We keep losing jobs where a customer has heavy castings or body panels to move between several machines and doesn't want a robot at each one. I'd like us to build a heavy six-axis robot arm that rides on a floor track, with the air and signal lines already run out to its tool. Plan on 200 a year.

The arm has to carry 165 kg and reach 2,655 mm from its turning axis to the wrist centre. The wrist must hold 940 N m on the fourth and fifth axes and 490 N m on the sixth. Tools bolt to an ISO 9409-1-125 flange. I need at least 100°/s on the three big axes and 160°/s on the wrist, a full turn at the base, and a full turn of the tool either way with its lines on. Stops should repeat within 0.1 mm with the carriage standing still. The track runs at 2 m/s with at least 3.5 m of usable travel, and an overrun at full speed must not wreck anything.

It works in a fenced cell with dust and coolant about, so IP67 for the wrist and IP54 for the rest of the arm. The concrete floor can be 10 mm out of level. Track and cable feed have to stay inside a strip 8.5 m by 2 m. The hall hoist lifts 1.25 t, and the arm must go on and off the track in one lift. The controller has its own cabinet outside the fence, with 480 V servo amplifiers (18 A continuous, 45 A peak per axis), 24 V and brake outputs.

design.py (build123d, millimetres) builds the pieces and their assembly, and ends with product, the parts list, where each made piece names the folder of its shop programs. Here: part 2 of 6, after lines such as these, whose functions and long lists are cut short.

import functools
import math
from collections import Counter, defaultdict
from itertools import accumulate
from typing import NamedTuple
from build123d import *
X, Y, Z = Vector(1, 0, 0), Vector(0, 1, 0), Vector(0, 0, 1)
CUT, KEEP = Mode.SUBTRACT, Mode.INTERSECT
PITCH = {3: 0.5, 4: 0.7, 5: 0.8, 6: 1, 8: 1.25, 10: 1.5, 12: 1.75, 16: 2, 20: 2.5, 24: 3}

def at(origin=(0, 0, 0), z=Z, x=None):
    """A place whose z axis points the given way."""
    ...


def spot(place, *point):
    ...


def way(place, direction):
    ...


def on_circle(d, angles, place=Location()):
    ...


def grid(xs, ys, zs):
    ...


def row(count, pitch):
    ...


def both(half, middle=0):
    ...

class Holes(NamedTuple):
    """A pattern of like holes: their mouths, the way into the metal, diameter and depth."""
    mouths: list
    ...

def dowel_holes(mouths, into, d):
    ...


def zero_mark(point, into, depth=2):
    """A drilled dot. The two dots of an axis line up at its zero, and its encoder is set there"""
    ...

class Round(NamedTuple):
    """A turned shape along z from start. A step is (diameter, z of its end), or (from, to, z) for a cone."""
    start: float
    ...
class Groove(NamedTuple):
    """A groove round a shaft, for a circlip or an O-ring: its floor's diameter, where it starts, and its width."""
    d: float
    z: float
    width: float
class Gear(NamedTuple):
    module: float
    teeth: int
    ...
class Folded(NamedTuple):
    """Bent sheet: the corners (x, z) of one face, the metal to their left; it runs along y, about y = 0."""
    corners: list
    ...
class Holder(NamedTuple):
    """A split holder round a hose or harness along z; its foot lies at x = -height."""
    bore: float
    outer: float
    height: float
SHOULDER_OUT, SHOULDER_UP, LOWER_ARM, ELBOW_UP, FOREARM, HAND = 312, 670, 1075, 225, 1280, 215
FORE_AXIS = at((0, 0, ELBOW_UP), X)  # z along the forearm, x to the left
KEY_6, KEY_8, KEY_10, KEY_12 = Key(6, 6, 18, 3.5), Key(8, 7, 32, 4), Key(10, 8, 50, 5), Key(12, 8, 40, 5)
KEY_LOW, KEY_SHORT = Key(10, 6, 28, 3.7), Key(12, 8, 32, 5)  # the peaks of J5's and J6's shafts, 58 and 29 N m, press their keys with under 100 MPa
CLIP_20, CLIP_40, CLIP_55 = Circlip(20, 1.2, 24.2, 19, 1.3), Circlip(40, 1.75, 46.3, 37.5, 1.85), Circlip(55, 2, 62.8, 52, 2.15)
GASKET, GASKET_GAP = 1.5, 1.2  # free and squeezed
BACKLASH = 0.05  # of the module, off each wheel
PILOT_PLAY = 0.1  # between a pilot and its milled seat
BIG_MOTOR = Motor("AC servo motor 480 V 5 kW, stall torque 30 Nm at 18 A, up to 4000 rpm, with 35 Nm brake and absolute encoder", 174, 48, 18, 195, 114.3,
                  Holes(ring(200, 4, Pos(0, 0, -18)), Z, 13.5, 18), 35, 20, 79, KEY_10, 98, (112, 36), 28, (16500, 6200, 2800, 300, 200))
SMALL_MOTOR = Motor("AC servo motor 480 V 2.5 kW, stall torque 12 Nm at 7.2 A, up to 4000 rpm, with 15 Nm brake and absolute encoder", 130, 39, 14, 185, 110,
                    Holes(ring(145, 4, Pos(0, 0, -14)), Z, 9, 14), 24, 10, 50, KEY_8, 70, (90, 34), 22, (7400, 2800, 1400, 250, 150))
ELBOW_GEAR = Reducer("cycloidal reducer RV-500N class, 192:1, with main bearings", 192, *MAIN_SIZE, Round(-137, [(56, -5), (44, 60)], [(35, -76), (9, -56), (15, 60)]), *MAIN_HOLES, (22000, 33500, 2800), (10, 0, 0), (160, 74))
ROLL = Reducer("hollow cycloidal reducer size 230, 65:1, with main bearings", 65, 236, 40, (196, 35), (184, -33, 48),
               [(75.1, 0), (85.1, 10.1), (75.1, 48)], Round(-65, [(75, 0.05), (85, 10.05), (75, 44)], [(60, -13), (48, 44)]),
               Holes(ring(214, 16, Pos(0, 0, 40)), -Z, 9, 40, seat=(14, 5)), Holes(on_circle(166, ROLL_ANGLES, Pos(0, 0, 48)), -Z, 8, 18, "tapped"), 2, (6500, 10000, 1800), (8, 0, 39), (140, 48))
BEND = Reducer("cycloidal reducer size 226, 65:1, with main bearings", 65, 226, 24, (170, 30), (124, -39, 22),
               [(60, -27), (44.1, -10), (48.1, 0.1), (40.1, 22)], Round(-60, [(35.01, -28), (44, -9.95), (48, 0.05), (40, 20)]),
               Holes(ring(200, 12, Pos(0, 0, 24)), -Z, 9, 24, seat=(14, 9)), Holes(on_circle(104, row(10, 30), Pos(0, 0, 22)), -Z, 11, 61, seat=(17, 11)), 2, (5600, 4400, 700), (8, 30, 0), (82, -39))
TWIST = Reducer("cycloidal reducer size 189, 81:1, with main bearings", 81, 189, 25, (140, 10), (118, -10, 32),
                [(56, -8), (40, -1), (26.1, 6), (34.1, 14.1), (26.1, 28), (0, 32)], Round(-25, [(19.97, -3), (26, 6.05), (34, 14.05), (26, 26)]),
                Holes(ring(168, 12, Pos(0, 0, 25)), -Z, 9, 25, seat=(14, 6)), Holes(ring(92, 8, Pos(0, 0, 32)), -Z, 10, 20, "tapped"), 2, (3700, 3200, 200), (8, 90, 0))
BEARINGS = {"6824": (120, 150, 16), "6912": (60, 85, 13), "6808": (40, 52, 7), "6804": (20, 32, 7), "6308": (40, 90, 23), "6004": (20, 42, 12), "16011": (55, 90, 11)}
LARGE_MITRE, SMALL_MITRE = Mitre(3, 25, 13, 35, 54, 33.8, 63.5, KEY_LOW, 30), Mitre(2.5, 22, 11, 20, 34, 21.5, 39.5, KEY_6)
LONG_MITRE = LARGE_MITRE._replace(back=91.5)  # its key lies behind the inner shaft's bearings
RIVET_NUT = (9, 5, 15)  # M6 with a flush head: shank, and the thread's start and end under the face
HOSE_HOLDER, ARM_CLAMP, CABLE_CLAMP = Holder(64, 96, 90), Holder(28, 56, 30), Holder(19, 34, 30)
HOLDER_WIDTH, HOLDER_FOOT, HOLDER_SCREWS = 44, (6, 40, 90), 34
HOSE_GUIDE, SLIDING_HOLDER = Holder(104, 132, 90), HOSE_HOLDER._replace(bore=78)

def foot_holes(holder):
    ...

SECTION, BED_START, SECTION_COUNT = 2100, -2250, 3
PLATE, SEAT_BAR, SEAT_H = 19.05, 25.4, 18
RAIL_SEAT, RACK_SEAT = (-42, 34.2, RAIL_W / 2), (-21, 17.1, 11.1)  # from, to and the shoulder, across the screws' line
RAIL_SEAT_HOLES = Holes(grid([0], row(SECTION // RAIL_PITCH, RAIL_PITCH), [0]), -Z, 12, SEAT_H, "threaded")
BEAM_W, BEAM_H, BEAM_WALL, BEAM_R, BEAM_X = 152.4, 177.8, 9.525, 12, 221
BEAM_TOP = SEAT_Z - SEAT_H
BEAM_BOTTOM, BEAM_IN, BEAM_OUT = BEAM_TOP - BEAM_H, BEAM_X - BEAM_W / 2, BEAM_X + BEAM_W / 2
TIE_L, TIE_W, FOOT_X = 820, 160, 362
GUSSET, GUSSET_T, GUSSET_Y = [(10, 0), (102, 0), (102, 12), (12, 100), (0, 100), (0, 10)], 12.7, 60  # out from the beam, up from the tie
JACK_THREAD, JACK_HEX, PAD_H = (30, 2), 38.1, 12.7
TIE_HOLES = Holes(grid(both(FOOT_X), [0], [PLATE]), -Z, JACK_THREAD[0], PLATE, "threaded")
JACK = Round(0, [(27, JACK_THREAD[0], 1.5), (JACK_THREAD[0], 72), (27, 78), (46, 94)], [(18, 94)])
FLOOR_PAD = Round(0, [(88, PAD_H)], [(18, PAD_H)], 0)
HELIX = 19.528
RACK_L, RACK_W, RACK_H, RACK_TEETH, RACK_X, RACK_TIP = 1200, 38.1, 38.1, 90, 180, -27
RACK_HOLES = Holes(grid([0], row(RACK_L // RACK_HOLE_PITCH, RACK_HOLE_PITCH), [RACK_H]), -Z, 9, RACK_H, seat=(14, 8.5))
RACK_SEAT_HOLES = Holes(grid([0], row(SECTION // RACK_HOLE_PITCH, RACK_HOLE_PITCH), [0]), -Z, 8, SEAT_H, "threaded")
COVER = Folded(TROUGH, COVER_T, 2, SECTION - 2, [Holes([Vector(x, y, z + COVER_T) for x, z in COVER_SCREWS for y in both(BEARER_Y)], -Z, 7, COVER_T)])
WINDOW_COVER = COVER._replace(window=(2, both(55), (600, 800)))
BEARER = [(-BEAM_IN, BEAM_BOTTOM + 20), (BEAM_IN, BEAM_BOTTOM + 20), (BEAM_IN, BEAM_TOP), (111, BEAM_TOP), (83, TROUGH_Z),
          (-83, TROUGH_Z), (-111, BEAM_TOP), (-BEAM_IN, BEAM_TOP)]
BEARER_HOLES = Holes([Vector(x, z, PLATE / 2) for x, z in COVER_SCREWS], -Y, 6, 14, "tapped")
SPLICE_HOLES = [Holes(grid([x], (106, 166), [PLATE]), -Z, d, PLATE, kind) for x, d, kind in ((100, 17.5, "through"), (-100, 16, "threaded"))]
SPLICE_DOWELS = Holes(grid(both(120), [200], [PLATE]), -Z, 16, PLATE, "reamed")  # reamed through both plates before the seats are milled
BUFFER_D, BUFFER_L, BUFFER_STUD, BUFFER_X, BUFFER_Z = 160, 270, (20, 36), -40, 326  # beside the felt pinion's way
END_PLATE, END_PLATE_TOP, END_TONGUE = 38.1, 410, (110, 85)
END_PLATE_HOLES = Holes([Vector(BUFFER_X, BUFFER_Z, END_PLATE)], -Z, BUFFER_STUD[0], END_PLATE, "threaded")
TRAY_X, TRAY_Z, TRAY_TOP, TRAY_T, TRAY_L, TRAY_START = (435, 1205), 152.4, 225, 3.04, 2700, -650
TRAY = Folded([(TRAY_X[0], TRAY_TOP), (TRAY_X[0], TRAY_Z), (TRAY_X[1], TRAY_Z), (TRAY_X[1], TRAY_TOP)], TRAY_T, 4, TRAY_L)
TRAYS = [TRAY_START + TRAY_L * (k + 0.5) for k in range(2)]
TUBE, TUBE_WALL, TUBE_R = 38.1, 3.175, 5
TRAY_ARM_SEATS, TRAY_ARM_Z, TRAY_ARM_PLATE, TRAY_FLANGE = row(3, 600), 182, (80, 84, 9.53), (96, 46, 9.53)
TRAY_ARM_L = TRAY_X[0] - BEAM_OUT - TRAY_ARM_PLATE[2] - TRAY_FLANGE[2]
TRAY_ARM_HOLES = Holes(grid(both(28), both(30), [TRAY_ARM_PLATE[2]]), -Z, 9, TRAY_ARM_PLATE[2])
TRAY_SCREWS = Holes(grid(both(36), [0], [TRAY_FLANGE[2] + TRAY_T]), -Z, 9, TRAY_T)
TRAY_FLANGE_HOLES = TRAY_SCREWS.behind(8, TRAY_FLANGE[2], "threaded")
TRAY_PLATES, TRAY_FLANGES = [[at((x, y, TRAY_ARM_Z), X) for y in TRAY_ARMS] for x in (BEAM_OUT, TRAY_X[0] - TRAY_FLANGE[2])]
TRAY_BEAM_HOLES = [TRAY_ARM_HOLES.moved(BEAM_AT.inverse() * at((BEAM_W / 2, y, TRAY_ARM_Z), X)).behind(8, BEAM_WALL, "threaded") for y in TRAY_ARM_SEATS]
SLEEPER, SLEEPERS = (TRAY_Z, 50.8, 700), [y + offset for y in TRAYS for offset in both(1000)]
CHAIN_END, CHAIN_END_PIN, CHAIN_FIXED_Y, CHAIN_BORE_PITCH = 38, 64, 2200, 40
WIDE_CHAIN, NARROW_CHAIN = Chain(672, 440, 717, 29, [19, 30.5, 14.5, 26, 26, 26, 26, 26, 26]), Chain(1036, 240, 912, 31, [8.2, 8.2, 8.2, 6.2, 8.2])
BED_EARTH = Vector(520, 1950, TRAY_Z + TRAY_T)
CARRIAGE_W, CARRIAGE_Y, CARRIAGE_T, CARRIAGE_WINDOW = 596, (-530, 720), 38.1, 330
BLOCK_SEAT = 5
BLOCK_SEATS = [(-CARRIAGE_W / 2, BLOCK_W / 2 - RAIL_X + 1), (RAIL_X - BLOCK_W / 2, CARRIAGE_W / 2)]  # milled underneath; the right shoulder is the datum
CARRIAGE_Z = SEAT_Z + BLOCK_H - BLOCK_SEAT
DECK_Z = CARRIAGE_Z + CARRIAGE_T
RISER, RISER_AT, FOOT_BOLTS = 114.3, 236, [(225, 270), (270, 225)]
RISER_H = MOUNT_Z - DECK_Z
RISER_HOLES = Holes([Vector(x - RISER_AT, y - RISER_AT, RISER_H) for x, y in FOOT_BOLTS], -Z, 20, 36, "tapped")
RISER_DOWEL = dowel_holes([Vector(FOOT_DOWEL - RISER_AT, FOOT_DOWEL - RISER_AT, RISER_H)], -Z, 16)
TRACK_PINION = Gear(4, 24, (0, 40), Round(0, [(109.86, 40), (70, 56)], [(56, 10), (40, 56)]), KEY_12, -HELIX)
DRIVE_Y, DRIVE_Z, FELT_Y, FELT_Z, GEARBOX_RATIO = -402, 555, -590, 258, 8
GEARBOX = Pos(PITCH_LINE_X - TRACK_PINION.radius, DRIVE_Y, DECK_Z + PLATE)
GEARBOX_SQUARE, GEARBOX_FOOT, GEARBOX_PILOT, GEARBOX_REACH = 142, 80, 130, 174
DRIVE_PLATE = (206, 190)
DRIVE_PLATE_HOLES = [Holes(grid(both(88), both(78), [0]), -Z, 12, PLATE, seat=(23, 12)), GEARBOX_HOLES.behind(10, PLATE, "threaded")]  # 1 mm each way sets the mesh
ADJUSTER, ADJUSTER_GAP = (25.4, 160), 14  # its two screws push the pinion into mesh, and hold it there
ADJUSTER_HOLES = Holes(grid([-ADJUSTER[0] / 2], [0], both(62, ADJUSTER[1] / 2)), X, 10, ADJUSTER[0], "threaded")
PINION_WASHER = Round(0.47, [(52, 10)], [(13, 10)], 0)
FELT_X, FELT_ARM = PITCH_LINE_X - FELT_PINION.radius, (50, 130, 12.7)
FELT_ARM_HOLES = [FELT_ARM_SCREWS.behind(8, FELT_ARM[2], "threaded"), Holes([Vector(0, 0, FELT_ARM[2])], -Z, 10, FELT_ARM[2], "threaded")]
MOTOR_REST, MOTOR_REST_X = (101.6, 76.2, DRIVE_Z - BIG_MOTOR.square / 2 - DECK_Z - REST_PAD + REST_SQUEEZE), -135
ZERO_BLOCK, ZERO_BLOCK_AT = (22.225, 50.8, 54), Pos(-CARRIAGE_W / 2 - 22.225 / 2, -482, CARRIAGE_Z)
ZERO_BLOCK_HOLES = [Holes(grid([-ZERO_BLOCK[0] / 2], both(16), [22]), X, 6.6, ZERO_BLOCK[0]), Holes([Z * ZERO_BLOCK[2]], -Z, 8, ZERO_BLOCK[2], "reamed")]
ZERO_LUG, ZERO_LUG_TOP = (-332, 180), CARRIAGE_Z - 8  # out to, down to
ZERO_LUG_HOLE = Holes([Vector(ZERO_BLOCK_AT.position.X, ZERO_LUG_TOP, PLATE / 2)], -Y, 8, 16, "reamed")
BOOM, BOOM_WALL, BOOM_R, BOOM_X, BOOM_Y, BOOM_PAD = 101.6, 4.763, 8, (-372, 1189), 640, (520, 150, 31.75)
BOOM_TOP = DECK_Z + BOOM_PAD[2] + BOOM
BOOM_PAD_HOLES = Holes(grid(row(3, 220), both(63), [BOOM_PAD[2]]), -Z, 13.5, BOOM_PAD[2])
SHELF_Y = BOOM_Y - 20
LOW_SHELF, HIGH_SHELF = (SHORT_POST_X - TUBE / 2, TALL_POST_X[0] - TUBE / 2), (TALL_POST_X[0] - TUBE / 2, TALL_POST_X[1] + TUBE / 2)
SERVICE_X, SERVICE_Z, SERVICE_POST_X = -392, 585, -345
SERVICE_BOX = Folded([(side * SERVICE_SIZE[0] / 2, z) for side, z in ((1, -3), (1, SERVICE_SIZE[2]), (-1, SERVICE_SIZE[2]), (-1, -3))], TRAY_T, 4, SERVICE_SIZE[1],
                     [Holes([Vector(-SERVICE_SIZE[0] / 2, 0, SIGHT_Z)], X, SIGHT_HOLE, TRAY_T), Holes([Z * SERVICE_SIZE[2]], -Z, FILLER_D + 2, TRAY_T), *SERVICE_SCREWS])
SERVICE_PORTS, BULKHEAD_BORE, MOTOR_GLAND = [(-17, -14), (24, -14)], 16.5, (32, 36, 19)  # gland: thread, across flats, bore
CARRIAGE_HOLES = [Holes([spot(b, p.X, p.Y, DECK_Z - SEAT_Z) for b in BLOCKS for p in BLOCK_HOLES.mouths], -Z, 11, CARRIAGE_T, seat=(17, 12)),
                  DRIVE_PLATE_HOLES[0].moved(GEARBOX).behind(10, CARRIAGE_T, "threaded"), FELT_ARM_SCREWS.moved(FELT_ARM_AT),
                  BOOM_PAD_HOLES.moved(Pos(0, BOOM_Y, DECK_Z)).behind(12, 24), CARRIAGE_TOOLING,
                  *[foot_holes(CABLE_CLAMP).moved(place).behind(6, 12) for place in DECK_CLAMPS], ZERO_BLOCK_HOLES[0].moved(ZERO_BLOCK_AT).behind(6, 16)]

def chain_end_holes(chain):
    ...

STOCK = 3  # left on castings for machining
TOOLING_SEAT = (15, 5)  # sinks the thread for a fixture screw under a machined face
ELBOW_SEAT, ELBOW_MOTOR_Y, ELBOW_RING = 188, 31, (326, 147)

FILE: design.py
ELBOW_SWEEP = [(172, ELBOW_SEAT + 2), (188, 170), (189, 152), (400, 152), (400, ELBOW_SEAT + 2)]  # the way of the lower arm's stop: r, y
ELBOW_APRON = ((104, 146), (-45, -22), (-112, 12))  # the junction box's seat
GEARCASE_X, GEARCASE_ROOM = (70, 215), (95, 180)
GEARCASE = [(-147, -117), (147, -117), (147, 25), (72, 160), (-72, 160), (-147, 25)]  # about the forearm's axis
GEARCASE_WALL, GEARCASE_NOSE = 16, [(190, 124), (176, 164), (146, 202)]  # its corners are rounded off toward the forearm's flange: r, x
GEARCASE_EAR, FORE_FLANGE, FORE_SPIGOT = ((70, 92), (-147, -90), (248, 335)), 295, 200
ELBOW_LUG, ELBOW_LUG_Y, ELBOW_LUG_ANGLES = (140, 258), (136, 184), (-6, 18)
ELBOW_STEP, ELBOW_BOSS = ((120, 158), (132, 183), (-96, 0)), (137, 52)  # the pad under the lug; the boss at the lower edge
WRIST_CENTRES, WRIST_MOTOR_ANGLES, WRIST_SOCKET_TURNS = 90, (90, 210, 330), (-90, -90, 180)  # J4, J5, J6
WRIST_MOTORS = [FORE_AXIS * Pos(on_circle(2 * WRIST_CENTRES, [a])[0] + Z * GEARCASE_X[0]) * Rot(0, 0, turn) for a, turn in zip(WRIST_MOTOR_ANGLES, WRIST_SOCKET_TURNS)]
WRIST_MOTOR_BOSS = (122, 2)  # across, high
FORE_BOLTS = Holes(on_circle(250, range(0, 360, 30), Pos(0, 0, 240)), -Z, 13.5, 25, seat=(22, 4))
FORE_DOWEL = dowel_holes(on_circle(250, [75], Pos(0, 0, GEARCASE_X[1])), Z, 10)
JUNCTION, JUNCTION_WALL, JUNCTION_END, JUNCTION_AT = (76, 140, 92), 6, 17, at((142, ELBOW_APRON[1][0], -52), -Y)  # x forward, y up, z out to the lid
JUNCTION_MOUNT = Holes(grid([-14], both(40), [JUNCTION_WALL]), -Z, 6.6, JUNCTION_WALL)
LID_T, LID_Z = 3.04, JUNCTION[2] + GASKET_GAP
LID_HOLES = Holes(grid(both(26), both(62), [LID_Z + LID_T]), -Z, 4.5, LID_T + GASKET_GAP)
EE_SOCKET_AT, GLAND_AT = at((JUNCTION[0] / 2, -12, 32), X), Pos(12, -12, LID_Z + LID_T)
JUNCTION_CLAMP_AT = at((8, JUNCTION[1] / 2 + ARM_CLAMP.height, JUNCTION[2] / 2), Z, Y) * Rot(-45, 0, 0)
JUNCTION_EARTH = Holes([Vector(JUNCTION[0] / 2, 32, 24)], -X, 6, JUNCTION_WALL, "threaded")  # for the tool's earth lead
JUNCTION_HOLES = [JUNCTION_MOUNT, LID_HOLES.behind(4, 10), foot_holes(ARM_CLAMP).moved(JUNCTION_CLAMP_AT).behind(6, 12),
                  Holes([EE_SOCKET_AT.position], -X, BULKHEAD_BORE, JUNCTION_WALL), JUNCTION_EARTH]
BULKHEAD_T = 4.76
BULKHEAD_AT = at((GEARCASE_X[0] - BULKHEAD_T, 0, 0), X)  # x to the left, y up
BULKHEAD = [(-376, 220), (-152, 220), (-152, 258), (-105, 258), (-105, 335), (-152, 410), (-376, 410)]
BULKHEAD_PORTS, BULKHEAD_WINDOW = [(x, z) for x in (-346, -304) for z in (296, 338, 380)], (-230, 358, 56)
BULKHEAD_HOLES = Holes(grid([-128], (276, 318), [0]), Z, 9, BULKHEAD_T)
ELBOW_GREASE = Holes([Vector(150, 76, -63)], -X, 10, 24, "threaded", (28, 5))
GEARCASE_SLOPE = (Vector(GEARCASE[2]) - Vector(GEARCASE[3])).normalized()
GEARCASE_PORTS = [Holes([mouth], into, 10, GEARCASE_WALL + 1, "threaded").moved(FORE_AXIS) for mouth, into in
                  ((Vector(*GEARCASE[3], 125) + GEARCASE_SLOPE * 32, GEARCASE_SLOPE.cross(Z)), (Vector(GEARCASE[0][0], -84, 118), X))]  # fill and drain
RETURN_PAD, RETURN_PAD_TOP = (both(45), (74, 156)), 170  # carries the hose's spring return
RETURN_SCREWS = Holes(grid([0], [RETURN_PAD_TOP + TRAY_T], (90, 140)), -Y, 9, TRAY_T)
ELBOW_HOLES = [ELBOW_GEAR.case_holes.moved(at((0, ELBOW_SEAT, 0), Y)).behind(12, 26), BIG_MOTOR.holes.moved(at((0, ELBOW_MOTOR_Y, 0), Y)).behind(12, 21),
               FORE_BOLTS.moved(FORE_AXIS).behind(12, 22), *[SMALL_MOTOR.holes.moved(place).behind(8, 18) for place in WRIST_MOTORS],
               JUNCTION_MOUNT.moved(JUNCTION_AT).behind(6, 14), BULKHEAD_HOLES.moved(BULKHEAD_AT).behind(8, 14), ELBOW_GREASE, *GEARCASE_PORTS, RETURN_SCREWS.moved(FORE_AXIS).behind(8, 15),
               ELBOW_GEAR.case_dowel.moved(at((0, ELBOW_SEAT, 0), Y)).facing(), FORE_DOWEL.moved(FORE_AXIS).facing()]

# ---------------------------------------------------------------- forearm and its three shafts; z from the elbow axis
FORE_TUBE = Round(203, [(FORE_SPIGOT - PILOT_PLAY, 215), (FORE_FLANGE, 240), (204, 184, 250), (184, 170, 290), (170, 868), (170, 204, 890), (204, 212, 982), (212, 234, 990), (234, 1015)],
                  [(84.98, 216), (76, 235), (140, 150, 245), (150, 875), (150, 182, 900), (182, 946), (80, 962), (182, 979), (ROLL.pilot[0] + PILOT_PLAY, 1015)])
FORE_PAD, FORE_PAD_X, FORE_RIB_X = (80, 340, 860), 92, 67  # width, from, to; its face; the face of the rib behind its threads
FORE_RIBS, FORE_HOLLOW, FORE_PAD_WALL = (20, 52), 66, 13  # the right pad and the one underneath are cored out behind
FORE_SEAL = (195, 2.5, 2)  # bore, cord, and the gap under the spigot that it is squeezed in
ROLL_SEAL, ROLL_WALL = (75, 95, 10), FORE_TUBE.inside[-3][1]  # a lip seal in this wall shuts J4's grease room
ROLL_PORTS = [Holes([Vector(0, side * 106, 970.5)], -Y * side, 10, 16, "threaded") for side in (-1, 1)]
BELLY, BELLY_Y = (80, 370, 790), 87  # the pad underneath: width, from, to; its face
BELLY_HOLES = Holes(grid(both(14), [-BELLY_Y], (390, 730)), Y, 6, 7, "tapped")
ROLL_AT = Pos(0, 0, FORE_TUBE.end)
GEAR_Z = (160, 132, 106)  # J4, J5, J6
SHAFT_GEARS = [Gear(2, 60, (0, 20), Round(0, [(124, 20), (80, 40), (68, 43)], [(59.97, 43)]), KEY_8),
               Gear(2, 60, (0, 20), Round(0, [(124, 20), (56, 27), (43.6, 28)], [(39.98, 28)]), KEY_6),
               Gear(2, 45, (0, 20), Round(0, [(94, 20), (40, 25), (23.6, 26)], [(19.98, 26)]), KEY_6)]
PINION_ENDS = [z + 21 - GEARCASE_X[0] - SMALL_MOTOR.shoulder for z in GEAR_Z]
MOTOR_WASHER = Round(41, [(32, 47.35)], [(8.5, 47.35)], 0)
WRIST_PINIONS = [Gear(2, teeth, (end - 22, end), Round(0, [(42, end - 22), (2 * teeth + 4, end)], [(24.01, MOTOR_WASHER.start), (33, end)]), KEY_8)
                 for end, teeth in zip(PINION_ENDS, (30, 30, 45))]
# Each rear stub is relieved round its thin bearing, so that the gear's press fit doesn't reach it; the outer ring slides in and is bonded.
OUTER_REAR = Round(160, [(59.5, 170), (60.01, 216), (66, 240), (57, 260)], [(52.03, 167), (47, 260)])
OUTER_FRONT = Round(900, [(57, 920), (66, 950), (59.96, 1000)], [(47, 1000)])
MIDDLE_REAR = Round(132, [(39.5, 141), (40.01, 167), (43.5, 195), (38, 215)], [(32.03, 139), (27, 215)])
# A needle bearing half way along lifts the inner shaft's whirling speed to 5600 rpm; it turns at 3510 rpm at most.
MIDDLE_SLEEVE = Round(585, [(38, 605), (44, 626), (38, 646)], [(27, 607), (25.97, 623), (22, 646)])
MIDDLE_FRONT = Round(1018, [(38, 1036), (46, 1063), (40.01, 1093), (39.5, FOREARM - LONG_MITRE.shoulder), (35.01, 1220), (34.5, 1232.5)], [(22, 1222.5), (25.98, 1232.5)])
OUTER_TUBE, MIDDLE_TUBE = (63.5, 3.175, 240, 920), (44.45, 3.175, 195, 605)  # outside, wall, from, to
INNER_SHAFT, MIDDLE_GROOVE = (20.01, GEAR_Z[2], 1262), CLIP_40.groove(FORE_TUBE.end + ROLL.carrier[2] + BEARINGS["6308"][2])
OUTER_REAR_KEYS, OUTER_FRONT_KEYS = [(KEY_8, 60, 187)], [(KEY_8, 60, 975)]  # key, shaft, z
MIDDLE_REAR_KEYS, MIDDLE_FRONT_KEYS, INNER_KEYS = [(KEY_6, 40, 150.8)], [(KEY_LOW, 35, 1204)], [(KEY_6, 20, 119), (KEY_6, 20, 1250)]
# The hose box sits on the forearm like a saddle. Both conduits end in it, and their lines part at a plate behind its screwed side.
BOX_TOP, BOX_SIDE, BOX_FOOT, BOX_SPAN = RETURN_PAD_TOP, 60, 72, (320, 760)
HOSE_BOX_AT, BOX_WALL = at((0, 0, sum(BOX_SPAN) / 2), Y, X), -FORE_PAD_X - TRAY_T
CONDUIT_ELBOW, ELBOW_FLANGE = (75, 78, 90), (98, 8)  # bend radius, outside, cuff; flange: square, thickness
CONDUIT_ELBOW_AT, CONDUIT_ELBOW_TURN = at((BOX_WALL, 112, 385), -X, -Z), Rot(0, 0, -30)
CONDUIT_CUFF = CONDUIT_ELBOW_TURN * at((CONDUIT_ELBOW[0] + HOLDER_WIDTH / 2, 0, ELBOW_FLANGE[1] + CONDUIT_ELBOW[0]), X)
CONDUIT_ELBOW_HOLES = Holes(grid(both(39), both(39), [-TRAY_T]), Z, 6.6, TRAY_T)  # from inside the box, into the flange's brass inserts
CONDUIT_ELBOW_THREADS = CONDUIT_ELBOW_HOLES.behind(6, ELBOW_FLANGE[1], "threaded")
HOSE_BOX = Folded([(BOX_SIDE, BOX_TOP), (BOX_WALL, BOX_TOP), (BOX_WALL, -30)], TRAY_T, 4, BOX_SPAN[1] - BOX_SPAN[0],
                  [Holes(grid([BOX_WALL], row(3, 170), [0]), X, 9, TRAY_T),
                   *[holes.moved(HOSE_BOX_AT.inverse() * CONDUIT_ELBOW_AT) for holes in (Holes([Vector()], -Z, HOSE_HOLDER.bore, TRAY_T), CONDUIT_ELBOW_HOLES)]])
BOX_END, BOX_END_T = ((-FORE_PAD_X, BOX_SIDE - TRAY_T), (BOX_FOOT, BOX_TOP - TRAY_T)), 9.53
BOX_SIDE_AT, BOX_ENDS = at((BOX_SIDE - TRAY_T, 0, 0), X), [Pos(0, 0, z) for z in (BOX_SPAN[0] + 5, BOX_SPAN[1] - 5 - BOX_END_T)]
BOX_SCREW_YS, BOX_NOTCH = (96, 148), (36, 104)  # the notch for the arm's lines: width, top
BOX_SIDE_HOLES = Holes(grid(BOX_SCREW_YS, [place.position.Z + BOX_END_T / 2 for place in BOX_ENDS], [TRAY_T]), -Z, 4.5, TRAY_T)
BOX_END_HOLES = Holes(grid([BOX_END[0][1]], BOX_SCREW_YS, [BOX_END_T / 2]), -X, 4, 12, "tapped")
COUPLER_PLATE, COUPLER_PORTS, COUPLER_T = ((-50, 40), (104, BOX_TOP - TRAY_T)), [(-20, 130), (22, 130)], 4.76
COUPLER_AT = Pos(0, 0, 525)
# The spring return: the conduit is fast on a slider, which it draws forward as it wraps round the wrist. Two springs push it back with 70 to 270 N. Inside
RETURN_HALF, RETURN_TOP, RETURN_SPAN, RETURN_STROKE = 55, 228, (-355, 440), 450
RETURN_L = RETURN_SPAN[1] - RETURN_SPAN[0]
RETURN_PLATE, RETURN_PLATE_T = (both(RETURN_HALF - TRAY_T - 0.5), (BOX_TOP + TRAY_T, RETURN_TOP)), 12.7
RETURN_ENDS = (RETURN_SPAN[0] + 5, RETURN_SPAN[1] - 5 - RETURN_PLATE_T)
RETURN_RODS, RETURN_ROD_D = [Pos(x, 202, RETURN_ENDS[0] + RETURN_PLATE_T) for x in both(28)], 15.875
RETURN_ROD_L = RETURN_ENDS[1] - RETURN_ENDS[0] - RETURN_PLATE_T
RETURN_ROD_HOLES = [Holes([Z * z], into, 8, 16, "tapped") for z, into in ((0, Z), (RETURN_ROD_L, -Z))]
RETURN_ROD_SCREWS = Holes([Vector(rod.position.X, rod.position.Y, RETURN_PLATE_T) for rod in RETURN_RODS], -Z, 9, RETURN_PLATE_T)
ROD_PLATE_AT, SPRING_PLATE_AT = at((0, 0, RETURN_ENDS[0] + RETURN_PLATE_T), -Z, -X), Pos(0, 0, RETURN_ENDS[1])
ROD_PLATE_SCREWS = Holes(grid(both(36), [BOX_TOP], [RETURN_PLATE_T / 2]), Y, 6.6, TRAY_T)
ROD_PLATE_HOLES, RETURN_CHANNEL_AT = ROD_PLATE_SCREWS.behind(6, 12), at((0, 0, sum(RETURN_SPAN) / 2), Y, X)
RETURN_CHANNEL = Folded([(-RETURN_HALF, RETURN_TOP), (-RETURN_HALF, BOX_TOP), (RETURN_HALF, BOX_TOP), (RETURN_HALF, RETURN_TOP)], TRAY_T, 4, RETURN_L,
                        [holes.moved(RETURN_CHANNEL_AT.inverse()) for holes in (ROD_PLATE_SCREWS.moved(ROD_PLATE_AT), RETURN_SCREWS)])
BUFFER_RING, SLIDER_BUSH, GUIDE_BAR_T = (15.5, 32, 10), (15.96, 20, 25), 6.35
SLIDER, SLIDER_TOP = (96, 50, 92), RETURN_TOP + GUIDE_BAR_T
SLIDER_AT = Pos(0, 0, RETURN_ENDS[0] + RETURN_PLATE_T + BUFFER_RING[2] + SLIDER[2] / 2)
SLIDER_FRONT, GRIP_AT = SLIDER_AT.position.Z + SLIDER[2] / 2, at((0, SLIDER_TOP + HOSE_GUIDE.height, 0), Z, Y)
SLIDER_BORES = Holes([Vector(rod.position.X, rod.position.Y, SLIDER[2] / 2) for rod in RETURN_RODS], -Z, SLIDER_BUSH[1], SLIDER[2])
SLIDER_HOLES = foot_holes(HOSE_GUIDE).moved(GRIP_AT).behind(6, 16)
RETURN_SPRING, RETURN_FREE, RETURN_FITTED = (2.2, 26, 80), 810, RETURN_ENDS[1] - SLIDER_FRONT  # wire, outside, working coils
GUIDE_BAR, GUIDE_BAR_AT, GUIDE_AT = (SLIDER_FRONT + RETURN_STROKE, RETURN_SPAN[1]), at((0, RETURN_TOP, 0), Y, Z), Pos(0, 0, 260) * GRIP_AT
ANGLE_T, SLEEVE_REACH, HOSE_REACH, HOSE_RISE = 6.35, 168, 82, 16
SLEEVE_CLAMP_AT, FORE_HOLDER_AT = Pos(ARM_CLAMP.height, 0, SLEEVE_REACH), Pos(ANGLE_T + HOSE_HOLDER.height, 0, HOSE_REACH) * Rot(-HOSE_RISE, 0, 0)
SLEEVE_BRACKET = Folded([(-76, 0), (0, 0), (0, SLEEVE_REACH + 47)], ANGLE_T, 6.5, 50, [
    Holes(grid((-60, -32), [0], [ANGLE_T]), -Z, 9, ANGLE_T), foot_holes(ARM_CLAMP).moved(SLEEVE_CLAMP_AT).behind(6, ANGLE_T, "threaded")])
HOSE_BRACKET = Folded([(0, HOSE_REACH + 50), (0, 0), (76, 0)], ANGLE_T, 6.5, 56, [
    Holes(grid((32, 60), [0], [ANGLE_T]), -Z, 9, ANGLE_T), foot_holes(HOSE_HOLDER).moved(FORE_HOLDER_AT).behind(6, ANGLE_T, "threaded")])
SLEEVE_BRACKET_AT, HOSE_BRACKET_AT = at((FORE_PAD_X, -44, 460), X, -Y), at((FORE_PAD_X, 0, 536), X, Z)
FORE_TOOLING = Holes(on_circle(266, (15, 135, 255), Pos(0, 0, GEARCASE_X[1])), Z, 10, 25, "threaded", TOOLING_SEAT)
FORE_HOLES = [FORE_BOLTS, ROLL.case_holes.moved(ROLL_AT).behind(8, 18), HOSE_BOX.holes[0].moved(HOSE_BOX_AT).behind(8, 16),
              SLEEVE_BRACKET.holes[0].moved(SLEEVE_BRACKET_AT).behind(8, 16), HOSE_BRACKET.holes[0].moved(HOSE_BRACKET_AT).behind(8, 16),
              *ROLL_PORTS, BELLY_HOLES, FORE_DOWEL, ROLL.case_dowel.moved(ROLL_AT).facing()]

# ---------------------------------------------------------------- wrist, about its centre
WRIST_FACE, WRIST_FLANGE, WRIST_SPIGOT = -221, (196, -197), 4
NECK_Y, NECK_HALF, NOSE_R, NECK_BORE = (-56, 62), 55, 66, 82
NECK_FLARE = [(-199, 68), (-165, NECK_HALF)]
BEND_SEAT, YOKE_GAP, YOKE_SIDE, YOKE_FRONT, CROSS_X = -92, (-60, 66), 121, 155, 112
BEND_AT, TWIST_AT = at((0, BEND_SEAT, 0), -Y), at((YOKE_FRONT, 0, 0), X)
SIDE_R, SPUR_ROOM_R, SPUR_FLOOR, SWEEP, SWEEP_GAP = 70, 60, 102, 125, 2.5
YOKE_NOSE = [(0, 60), (62, 60), (80, 105), (95, 132), (95, YOKE_FRONT), (0, YOKE_FRONT)]
YOKE_WEB = ((60, 146), (BEND_SEAT + STOCK, 90), both(SIDE_R - 2))
CARTRIDGE_D, CARTRIDGE_FLANGE = 60, 83
CARTRIDGE_BORE = [(41.98, 54), (37, 84)]
YOKE_SEAL = (60, 85, 8)  # runs on the centre cartridge, between its screw heads and the yoke's support bearing
CENTRE_CARTRIDGE = Round(42, [(59.97, 62), (CARTRIDGE_FLANGE, 68), (YOKE_SEAL[0], 84), (55.01, 100)], [*CARTRIDGE_BORE, (41.98, 100)])
CENTRE_GROOVES = [Groove(56.8, 56, 2.65), CLIP_55.groove(95)]
FRONT_CARTRIDGE = Round(42, [(59.97, 92), (CARTRIDGE_FLANGE, 98)], [*CARTRIDGE_BORE, (41.98, 98)])
CENTRE_CARTRIDGE_HOLES, FRONT_CARTRIDGE_HOLES = [Holes(on_circle(72, range(45, 360, 90), Pos(0, 0, z)), -Z, 5.5, 6) for z in (68, 98)]
CROSS_AXES = [at(z=Y), at((CROSS_X, 0, 0), Y)]
CROSS_SHAFT = Round(18, [(20.01, SMALL_MITRE.shoulder), (26, 42), (20.01, 119)])
CROSS_SHAFT_KEYS, CROSS_GROOVE = [(KEY_6, 20, 30), (KEY_6, 20, 105.3)], CLIP_20.groove(115)
BEND_KEY, TWIST_KEY = (KEY_LOW, 35, -43.5), (KEY_6, 20, -13)
TWIST_GROOVE = CLIP_20.groove(CROSS_X + SMALL_MITRE.front - YOKE_FRONT - CLIP_20.t)  # J6's mitre slides on, so that no press bears on the reducer's bearings
CROSS_SPACER = Round(54, [(26, 84)], [(20.2, 84)])
ROLL_BORES = [(ROLL.carrier[0] + PILOT_PLAY, WRIST_FACE + WRIST_SPIGOT), (BEARINGS["6308"][1], WRIST_FACE + WRIST_SPIGOT + BEARINGS["6308"][2])]
CENTRE_BORES, FRONT_BORES = [(89.98, 84), (YOKE_SEAL[1], 75), (CARTRIDGE_FLANGE + 1, YOKE_GAP[1])], [(CARTRIDGE_FLANGE + 1, 92), (CARTRIDGE_D, 20)]
TWIST_BORE = (TWIST.pilot[0] + PILOT_PLAY, YOKE_FRONT - TWIST.pilot[1] - 1)
WRIST_SPUR = Gear(2, 56, (104, 118), Round(96, [(27, 97), (40, 104), (116, 118)], [(19.99, 115), (34, 118)]), KEY_6)
SIDE_COVER_T, SIDE_COVER_Y = 4.76, YOKE_SIDE + GASKET_GAP
SIDE_COVER_HOLES = Holes([spot(Pos(x, SIDE_COVER_Y + SIDE_COVER_T, 0) * Rot(0, a, 0), (SIDE_R + SPUR_ROOM_R) / 2, 0, 0) for x, angles in
                          ((0, (90, 150, 210, 270)), (CROSS_X, (-90, -30, 30, 90))) for a in angles], -Y, 4.5, SIDE_COVER_T + GASKET_GAP)
ROUND_COVER = Round(BEND.flange, [(220, 38), (220, 204, 46), (204, 150, 50)], [(160, 38), (0, 50)], 1)
ROUND_COVER_HOLES = Holes(on_circle(196, range(0, 360, 60), Pos(0, 0, 50)), -Z, 5.5, 26, seat=(10, 16))
WRIST_BOLTS = Holes([Vector(WRIST_FLANGE[1], p.X, p.Y) for p in ROLL.carrier_holes.mouths], -X, 9, WRIST_FLANGE[1] - WRIST_FACE - WRIST_SPIGOT, seat=(15, 4))
WRIST_PORTS = [Holes([Vector(-110, 0, side * NECK_HALF)], -Z * side, 10, 17, "threaded") for side in (-1, 1)]
YOKE_PORTS = [Holes([Vector(CROSS_X, 0, side * SIDE_R)], -Z * side, 10, 45, "threaded", (18, 28)) for side in (-1, 1)]
SPUR_PORTS = [Holes([Vector(CROSS_X / 2, (SPUR_FLOOR + YOKE_SIDE) / 2, side * SIDE_R)], -Z * side, 10, SIDE_R - SPUR_ROOM_R, "threaded") for side in (-1, 1)]
WRIST_HOLES = [WRIST_BOLTS, *WRIST_PORTS, BEND.carrier_holes.moved(BEND_AT).behind(10, 18), CENTRE_CARTRIDGE_HOLES.moved(CROSS_AXES[0]).behind(5, 11),
               ROLL.carrier_dowel.moved(at((FORE_TUBE.end - FOREARM, 0, 0), X)).facing(), BEND.carrier_dowel.moved(BEND_AT).facing(),
               zero_mark((WRIST_FACE + 8, WRIST_FLANGE[0] / 2, 0), -Y), zero_mark((0, NECK_Y[1] - 6, NOSE_R), -Z)]
YOKE_HOLES = [*YOKE_PORTS, BEND.case_holes.moved(BEND_AT).behind(8, 18), TWIST.case_holes.moved(TWIST_AT).behind(8, 14), FRONT_CARTRIDGE_HOLES.moved(CROSS_AXES[1]).behind(5, 11), SIDE_COVER_HOLES.behind(4, 10),
              *SPUR_PORTS, BEND.case_dowel.moved(BEND_AT).facing(), TWIST.case_dowel.moved(TWIST_AT).facing(), zero_mark((0, YOKE_GAP[1] + 6, SIDE_R), -Z)]
FLANGE = Round(183, [(160, HAND)], [(TWIST.carrier[0] + PILOT_PLAY, 187), (0, HAND - 8), (80.015, HAND)], 1)  # ISO 9409-1-125, with its 80 H7 recess
FLANGE_BOLTS = Holes([Vector(p.X, p.Y, HAND) for p in TWIST.carrier_holes.mouths], -Z, 11, 28, seat=(17, 19))
FLANGE_RINGS = [Holes(mouths, -Z, d, 1) for floor in [Pos(0, 0, FLANGE.inside[1][1])] for mouths, d in (([floor.position], 30), (on_circle(53, (90, 210, 330), floor), 20))]
FLANGE_HOLES = [FLANGE_BOLTS, Holes(on_circle(125, [a for a in range(0, 360, 30) if a % 180 != 90], Pos(0, 0, HAND)), -Z, 10, 16, "tapped"),
                Holes(on_circle(125, (90, 270), Pos(0, 0, HAND)), -Z, 10, 12, "reamed")]
FLANGE_CLOCKING = [TWIST.carrier_dowel.moved(Pos(0, 0, YOKE_FRONT)).facing(), zero_mark((0, FLANGE.outside[0][0] / 2, HAND - 8), -Y)]

# ---------------------------------------------------------------- hose holder on the flange
COLLAR_D, COLLAR_Z, COLLAR_T, COLLAR_TIP = 200, 187, 12.7, (20, 168)
COLLAR_EAR, COLLAR_SCREW_R = (116, 19, 2), 106  # ear: reach, half width, slit
COLLAR_HOLES = [Holes(grid(both(COLLAR_SCREW_R), [COLLAR_EAR[1] * side], [COLLAR_T / 2]), -Y * side, d, COLLAR_EAR[1] - COLLAR_EAR[2] / 2, kind)
                for side, d, kind in ((-1, 6.6, "through"), (1, 6, "threaded"))]
MAST_D, MAST = 25.4, (122, 300)
MAST_Z = COLLAR_Z + COLLAR_T + MAST_D / 2
MAST_BLOCK, MAST_BLOCK_AT, HOSE_TILT = (46, 56, 90), Pos(0, 270, MAST_Z), 15
END_HOLDER = Holder(HOSE_HOLDER.bore, 132, 86)
END_HOLDER_AT = Pos(MAST_BLOCK[0] / 2 + END_HOLDER.height, 0, 0) * Rot(-HOSE_TILT, 0, 0)
MAST_SCREWS = Holes(grid([-MAST_BLOCK[0] / 2], both(14), [0]), X, 8, 12, "threaded")
END_HOLDER_SCREWS = Holes(grid([-END_HOLDER.height - MAST_BLOCK[0]], [0], both(HOLDER_SCREWS)), X, 6.6, MAST_BLOCK[0], seat=(11, 7))
MAST_BLOCK_HOLES = [END_HOLDER_SCREWS.moved(END_HOLDER_AT), MAST_SCREWS]
HOSE_CAP = Round(-56, [(78, -HOLDER_WIDTH / 2)], [(HOSE_HOLDER.bore, -HOLDER_WIDTH / 2)], 2)
HOSE_BAND, CABLE_STAR = (82, 84, 50, 62), (72, 76, 12)  # band: bore, outside, from, to; star: from, to, its holes
END_SLEEVE = [(END_HOLDER.bore / 2, -134), (46, -150), (52, -150), (58, -142), (58, -130), (48, -120), (46, -60), (54, -40), (54, 30), (41, 36), (41, 72), (38, 76), (END_HOLDER.bore / 2, 76)]


# ================================================================ sketches and features
def outline(points, radius=0):
    with BuildSketch() as sketch:
        Polygon(*points, align=None)
        if radius:
            fillet(sketch.vertices(), radius)
    face = sketch.face()
    return face if face.normal_at().Z > 0 else -face


def drawn_in(points, wall):
    """An outline drawn in by a wall's thickness, with round corners."""
    with BuildSketch() as sketch:
        offset(outline(points), -wall, kind=Kind.INTERSECTION)
        fillet(sketch.vertices(), wall / 2)
    return sketch.face()


def oblong(xs, ys, radius=0):
    return outline([(xs[0], ys[0]), (xs[1], ys[0]), (xs[1], ys[1]), (xs[0], ys[1])], radius)


def square(across):
    return oblong(both(across / 2), both(across / 2), 8)


def disc(d, x=0, y=0):
    with BuildSketch() as sketch:
        with Locations((x, y)):
            Circle(d / 2)
    return sketch.face()


def octagon(across, corner):
    a, b = across / 2, across / 2 - corner
    return outline([(a, -b), (a, b), (b, a), (-b, a), (-a, b), (-a, -b), (-b, -a), (b, -a)])


def sector(radii, angles, radius=0):
    """A lug between two radii and two angles."""
    return outline([(r * math.cos(math.radians(a)), r * math.sin(math.radians(a))) for r, a in
                    ((radii[0], angles[0]), (radii[1], angles[0]), (radii[1], angles[1]), (radii[0], angles[1]))], radius)


def lug(centre, r, roots):
    """A round eye with tangents to the first and last of its root points, which run counterclockwise."""
    def touch(point, sign):
        away = Vector(*point) - Vector(*centre)
        return Vector(*centre) + away.normalized().rotate(Axis.Z, sign * math.degrees(math.acos(r / away.length))) * r
    first, last = touch(roots[0], -1), touch(roots[-1], 1)
    with BuildSketch() as sketch:
        with BuildLine():
            Polyline(first, *roots, last)
            TangentArc(last, first, tangent=last - Vector(*roots[-1]))
        make_face()
    return sketch.face()


def pad(sketch, z0, z1, mode=Mode.ADD, place=Location(), taper=0):
    """Extrudes a sketch in (x, y) from z0 to z1."""
    extrude(place * Pos(0, 0, z0) * sketch, abs(z1 - z0), way(place, Z * math.copysign(1, z1 - z0)), taper=taper, mode=mode)


def pad_y(sketch, y0, y1, mode=Mode.ADD, place=Location()):
    """Extrudes a sketch in (x, z) from y0 to y1."""
    pad(sketch, -y1, -y0, mode, place * at(z=-Y))


def pad_x(sketch, x0, x1, mode=Mode.ADD, place=Location()):
    """Extrudes a sketch in (y, z) from x0 to x1."""
    pad(sketch, x0, x1, mode, place * at(z=X))


def spin(profile, mode=Mode.ADD, place=Location()):
    """Revolves a Round, or points (r, z), about z."""
    points = profile.side(1) + profile.side(-1)[::-1] if isinstance(profile, Round) else profile
    revolve(place * at(z=-Y) * outline(points), Axis(place.position, way(place, Z)), mode=mode)


def bore(mouth, steps, place=Location(), lead=0.5):
    """A stepped bore along z from its mouth, each step (diameter, floor), with a lead-in chamfer."""
    sign = math.copysign(1, steps[0][1] - mouth)
    points = [(0, mouth), (steps[0][0] / 2 + lead, mouth)]
    z = mouth + sign * lead
    for d, floor in steps:
        points += [(d / 2, z), (d / 2, floor)]
        z = floor
    spin(list(dict.fromkeys([*points, (0, z)])), CUT, place)


def pitch_of(d):
    return PITCH.get(d, JACK_THREAD[1])


def pilot_of(holes):
    """The drill of a hole, and how deep its full diameter goes."""
    if holes.kind == "tapped":
        return round(holes.d - pitch_of(holes.d) + 0.01, 1), holes.depth + 2 * pitch_of(holes.d)
    if holes.kind == "threaded":
        return round(holes.d - pitch_of(holes.d) + 0.01, 1), holes.depth
    return holes.d - (0.2 if holes.d < 13 else 0.5) * (holes.kind == "reamed"), holes.depth


def drill(*patterns):
    cutters = []
    for holes in patterns:
        (seat_d, seat), (pilot, deep) = holes.seat, pilot_of(holes)
        points = [(0, -seat_d / 8), (seat_d / 2, -seat_d / 8), (seat_d / 2, seat)] if seat else [(0, 0)]
        points += [(holes.d / 2, seat), (holes.d / 2, holes.depth)]
        points += [(0, deep)] if holes.kind in ("through", "threaded") else [(pilot / 2, holes.depth), (pilot / 2, deep), (0, deep + 0.3 * pilot)]
        cutter = Solid.revolve(Face(Wire.make_polygon([(r, 0, z) for r, z in dict.fromkeys(points)])), 360, Axis.Z)
        cutters += [at(mouth, holes.into) * cutter for mouth in holes.mouths]
    if cutters:
        add(cutters, mode=CUT, clean=False)


def slot(length, width, x=0, y=0, turn=0):
    with BuildSketch() as sketch:
        with Locations((x, y)):
            SlotOverall(length, width, rotation=turn)
    return sketch.face()


def key_pocket(key, d, z):
    pad_x(slot(key.length, key.w, 0, z, 90), round(d) / 2 - key.sunk, d, CUT)


def keyway(key, d, z0, z1):
    pad(oblong((0, key.reach(d)), both(key.w / 2)), z0, z1, CUT)


def seal_groove(pilot, cord, sign, z=0):
    """An O-ring's groove in the face round a pilot: 22% squeeze, 72% full."""
    pad(disc(pilot + 1 + 3.2 * cord) - disc(pilot + 1 + 0.4 * cord), z, z + sign * 0.78 * cord, CUT)


def flanks(module, teeth, helix=0):
    """Points (radius, half angle) up an involute flank of 20 degrees."""
    lean = math.cos(math.radians(helix))
    r, pressure = module * teeth / 2 / lean, math.atan(math.tan(math.radians(20)) / lean)
    base, root, tip = r * math.cos(pressure), r - 1.25 * module, r + module
    half = math.pi / 2 / teeth - BACKLASH * module / 2 / r + math.tan(pressure) - pressure
    low = max(base, root)
    rise = [(q, half - math.tan(a := math.acos(base / q)) + a) for q in (low + (tip - low) * f for f in (0, 0.15, 0.4, 0.7, 1))]
    return [(root, rise[0][1])] * (root < base) + rise


def toothed(module, teeth, helix=0):
    """A gear's outline, with a tooth on the x axis."""
    flank = flanks(module, teeth, helix)
    if len(flank) > 5:  # the hob's fillet
        root, half = flank[0]
        flank[:1] = [(root + rise * module, half + flare * module / root) for rise, flare in ((0, 0.3), (0.15, 0.1))]
    with BuildSketch() as sketch:
        with BuildLine():
            edges = []
            for k in range(teeth):
                up, down, onward = [[Vector(q * math.cos(a), q * math.sin(a)) for q, half in flank for a in [math.tau * n / teeth + sign * half]]
                                    for n, sign in ((k, -1), (k, 1), (k + 1, -1))]
                edges += [Edge.make_spline(side[-5:]) for side in (up, down)] + [Edge.make_three_point_arc(*side[:3]) for side in (up, down) if len(side) > 5]
                edges += [Edge.make_line(up[-1], down[-1]), Edge.make_line(down[0], onward[0])]
            add(edges)
        make_face()
    return sketch.face()


# ================================================================ families of pieces
def make_round(profile, *holes):
    with BuildPart() as piece:
        spin(profile)
        drill(*holes)
    return piece.part


def make_shaft(profile, *keys, holes=(), grooves=()):
    """keys: (key, diameter, z)."""
    with BuildPart() as piece:
        spin(profile)
        for key in keys:
            key_pocket(*key)
        for d, z, width in grooves:
            pad(disc(d + 10) - disc(d), z, z + width, CUT)
        drill(*holes)
    return piece.part


def make_gear(gear):
    (z0, z1), tip = gear.face, 2 * (gear.radius + gear.module)
    twist = math.degrees((z1 - z0) * math.tan(math.radians(gear.helix)) / gear.radius)
    teeth = toothed(gear.module, gear.teeth, gear.helix)
    with BuildPart() as piece:
        if twist:
            loft([Pos(0, 0, z0 + (z1 - z0) * k / 4) * Rot(0, 0, twist * (k / 4 - 0.5)) * teeth for k in range(5)], ruled=True)
        else:
            pad(teeth, z0, z1)
        pad(disc(tip - 6 * gear.module), z0, z1, CUT)
        spin(gear.blank._replace(outside=[(min(d, tip - 5 * gear.module), z) for d, z in gear.blank.outside]))
        if gear.key:
            keyway(gear.key, gear.bore, gear.blank.start, gear.blank.end)
        drill(*gear.holes)
    return piece.part


def make_plate(sketch, t, *holes):
    with BuildPart() as piece:
        pad(sketch, 0, t)
        drill(*holes)
    return piece.part


def make_gasket(sketch, holes):
    return make_plate(sketch - [disc(holes.d, p.X, p.Y) for p in holes.mouths], GASKET)


def make_box_tube(w, h, length, wall=TUBE_WALL, radius=TUBE_R, holes=()):
    with BuildPart() as piece:
        pad(oblong(both(w / 2), both(h / 2), radius), 0, length)
        pad(oblong(both(w / 2 - wall), both(h / 2 - wall), radius - wall), 0, length, CUT)
        drill(*holes)
    return piece.part


def make_tube(d, wall, z0, z1):
    return make_round(Round(z0, [(d, z1)], [(d - 2 * wall, z1)], 0))


def folded_section(sheet):
    near = [Vector(*p) for p in sheet.corners]
    normals = [Z.cross(b - a).normalized() for a, b in zip(near, near[1:])]
    far = [p + (m + n) * (sheet.t / (1 + m.dot(n))) for p, m, n in zip(near, normals[:1] + normals, normals + normals[-1:])]
    with BuildSketch() as sketch:
        Polygon(*near, *far[::-1], align=None)
        for k in range(1, len(near) - 1):
            inner, outer = (far[k], near[k]) if normals[k - 1].cross(normals[k]).Z > 0 else (near[k], far[k])
            fillet(sketch.vertices().sort_by_distance(inner)[0], sheet.radius)
            fillet(sketch.vertices().sort_by_distance(outer)[0], sheet.radius + sheet.t)
    return sketch.face()


def make_folded(sheet):
    with BuildPart() as piece:
        pad_y(folded_section(sheet), *both(sheet.width / 2))
        if sheet.window:
            corner, xs, ys = sheet.window
            pad(oblong(xs, ys, 6), *both(2 * sheet.t, sheet.corners[corner][1]), CUT)
        drill(*sheet.holes)
    return piece.part


# ================================================================ track
def make_bed_beam():
    return make_box_tube(BEAM_W, BEAM_H, SECTION, BEAM_WALL, BEAM_R)


def make_tray_beam():
    return make_box_tube(BEAM_W, BEAM_H, SECTION, BEAM_WALL, BEAM_R, TRAY_BEAM_HOLES)


def make_seat_bar(seat, holes):
    left, right, shoulder = seat
    with BuildPart() as piece:
        pad(oblong((left, right), both(SECTION / 2)), -SEAT_H, SEAT_BAR - SEAT_H)
        pad(oblong((left, shoulder), both(SECTION / 2)), 0, SEAT_BAR, CUT)
        drill(holes)
    return piece.part


def make_rail_seat():
    return make_seat_bar(RAIL_SEAT, RAIL_SEAT_HOLES)


def make_rack_seat():
    return make_seat_bar(RACK_SEAT, RACK_SEAT_HOLES)


def make_bed_tie():
    return make_plate(oblong(both(TIE_L / 2), both(TIE_W / 2), 30), PLATE, TIE_HOLES)


def make_cover_bearer():
    return make_plate(outline(BEARER), PLATE, BEARER_HOLES)

def make_splice_plate():
    return make_plate(outline(BEARER), PLATE, *SPLICE_HOLES, SPLICE_DOWELS)


def make_gusset():
    return make_plate(outline(GUSSET), GUSSET_T)


def make_end_plate():
    """Closes both beams; a tongue carries the buffer, and the felt pinion passes over the rest."""
    root, tip = END_TONGUE
    return make_plate(outline([(-BEAM_OUT, BEAM_BOTTOM), (BEAM_OUT, BEAM_BOTTOM), (BEAM_OUT, BEAM_TOP), (BUFFER_X + root, BEAM_TOP), (BUFFER_X + tip, END_PLATE_TOP),
                               (BUFFER_X - tip, END_PLATE_TOP), (BUFFER_X - root, BEAM_TOP), (-BEAM_OUT, BEAM_TOP)], BEAM_R), END_PLATE, END_PLATE_HOLES)


def make_zero_lug():
    return make_plate(oblong((ZERO_LUG[0], -BEAM_OUT), (ZERO_LUG[1], ZERO_LUG_TOP), 3), PLATE, ZERO_LUG_HOLE)


def make_jack_screw():
    with BuildPart() as piece:
        spin(JACK._replace(edge=0))
        with BuildSketch():
            RegularPolygon(JACK_HEX / 2, 6, major_radius=False)
        extrude(amount=JACK.end, mode=KEEP)
    return piece.part


def make_floor_pad():
    return make_round(FLOOR_PAD)


def make_rack():
    module, pitch = TRACK_PINION.module, RACK_L / RACK_TEETH
    slope, lean = math.tan(math.radians(20)) / math.cos(math.radians(HELIX)), -math.tan(math.radians(HELIX))
    mouth, floor = [pitch / 4 + BACKLASH * module / 2 + depth * slope for depth in (module + 1, -1.25 * module)]
    gap = outline([(RACK_TIP - 1, -mouth), (RACK_TIP + 2.25 * module, -floor), (RACK_TIP + 2.25 * module, floor), (RACK_TIP - 1, mouth)])
    with BuildPart() as piece:
        pad(oblong((RACK_TIP, RACK_TIP + RACK_W), both(RACK_L / 2 - 0.1)), 0, RACK_H)
        slant = Vector(0, lean, 1) * RACK_H
        extrude([Pos(0, y - slant.Y / 2, 0) * gap for y in row(RACK_TEETH + 2, pitch)], slant.length, slant, mode=CUT)
        drill(RACK_HOLES)
    return piece.part


def make_centre_cover():
    return make_folded(COVER)


def make_window_cover():
    return make_folded(WINDOW_COVER)


def fixed_end(chain):
    return Pos(chain.x, CHAIN_FIXED_Y, TRAY_Z + TRAY_T)


def moving_end(chain):
    return Pos(chain.x, SHELF_Y, chain.shelf)


def tray_at(y, *floor_holes):
    arms = [TRAY_SCREWS.moved(place) for place in TRAY_FLANGES if abs(place.position.Y - y) < TRAY_L / 2]
    return TRAY._replace(holes=[holes.moved(Pos(0, -y, 0)) for holes in (*floor_holes, *arms)])


NEAR_TRAY = tray_at(TRAYS[0], Holes([BED_EARTH], -Z, RIVET_NUT[0], TRAY_T))
FAR_TRAY = tray_at(TRAYS[1], *[chain_end_holes(chain).moved(fixed_end(chain)).behind(RIVET_NUT[0], TRAY_T, "through") for chain in (WIDE_CHAIN, NARROW_CHAIN)])


def make_near_tray():
    return make_folded(NEAR_TRAY)


def make_far_tray():
    return make_folded(FAR_TRAY)


def make_tray_arm():
    return make_box_tube(TUBE, TUBE, TRAY_ARM_L)


def make_tray_arm_plate():
    return make_plate(oblong(both(TRAY_ARM_PLATE[0] / 2), both(TRAY_ARM_PLATE[1] / 2), 5), TRAY_ARM_PLATE[2], TRAY_ARM_HOLES)


def make_tray_flange():
    return make_plate(oblong(both(TRAY_FLANGE[0] / 2), both(TRAY_FLANGE[1] / 2), 5), TRAY_FLANGE[2], TRAY_FLANGE_HOLES)


def make_tray_sleeper():
    return make_box_tube(*SLEEPER)


# ================================================================ carriage
def carriage_outline():
    return oblong(both(CARRIAGE_W / 2), CARRIAGE_Y, 20) - disc(CARRIAGE_WINDOW) - disc(GEARBOX_PILOT + 8, GEARBOX.position.X, DRIVE_Y)


def make_carriage():
    with BuildPart() as piece:
        pad(carriage_outline(), CARRIAGE_Z, DECK_Z)
        for xs in BLOCK_SEATS:
            pad(oblong(xs, CARRIAGE_Y), CARRIAGE_Z, CARRIAGE_Z + BLOCK_SEAT, CUT)
        drill(*CARRIAGE_HOLES)
    return piece.part


def make_riser():
    return make_plate(oblong(both(RISER / 2), both(RISER / 2)), RISER_H, RISER_HOLES, RISER_DOWEL)


def make_adjuster_bar():
    return make_plate(oblong(both(ADJUSTER[0] / 2), both(ADJUSTER[0] / 2)), ADJUSTER[1], ADJUSTER_HOLES)


def make_zero_block():
    return make_plate(oblong(both(ZERO_BLOCK[0] / 2), both(ZERO_BLOCK[1] / 2)), ZERO_BLOCK[2], *ZERO_BLOCK_HOLES)


def drive_plate_outline():
    return oblong(both(DRIVE_PLATE[0] / 2), both(DRIVE_PLATE[1] / 2), 10)


def make_drive_plate():
    with BuildPart() as piece:
        pad(drive_plate_outline(), -PLATE, 0)
        bore(0, [(GEARBOX_PILOT + PILOT_PLAY, -PLATE)])
        drill(*DRIVE_PLATE_HOLES)
    return piece.part


def make_track_pinion():
    return make_gear(TRACK_PINION)


def make_pinion_washer():
    return make_round(PINION_WASHER)


def make_felt_arm():
    return make_plate(oblong(both(FELT_ARM[0] / 2), (-15, FELT_ARM[1] - 15), 8), FELT_ARM[2], *FELT_ARM_HOLES)


def make_motor_rest():
    return make_box_tube(*MOTOR_REST)


def make_outrigger():
    return make_box_tube(BOOM, BOOM, BOOM_X[1] - BOOM_X[0], BOOM_WALL, BOOM_R)


def make_outrigger_pad():
    return make_plate(oblong(both(BOOM_PAD[0] / 2), both(BOOM_PAD[1] / 2), 10), BOOM_PAD[2], BOOM_PAD_HOLES)


def post_length(chain):
    return chain.shelf - TUBE - BOOM_TOP


def shelf_at(chain, span):
    return at((span[0], SHELF_Y, chain.shelf - TUBE / 2), X)


def shelf_holes(chain, span):
    return chain_end_holes(chain).moved(shelf_at(chain, span).inverse() * moving_end(chain)).behind(RIVET_NUT[0], TUBE_WALL, "through")


def make_short_post():
    return make_box_tube(TUBE, TUBE, post_length(WIDE_CHAIN))


def make_tall_post():
    return make_box_tube(TUBE, TUBE, post_length(NARROW_CHAIN))


def make_low_shelf():
    return make_box_tube(TUBE, TUBE, LOW_SHELF[1] - LOW_SHELF[0], holes=[shelf_holes(WIDE_CHAIN, LOW_SHELF)])


def make_high_shelf():
    return make_box_tube(TUBE, TUBE, HIGH_SHELF[1] - HIGH_SHELF[0], holes=[shelf_holes(NARROW_CHAIN, HIGH_SHELF)])


def make_service_post():
    return make_box_tube(TUBE, TUBE, SERVICE_Z - BOOM_TOP)


def make_service_box():
    return make_folded(SERVICE_BOX)
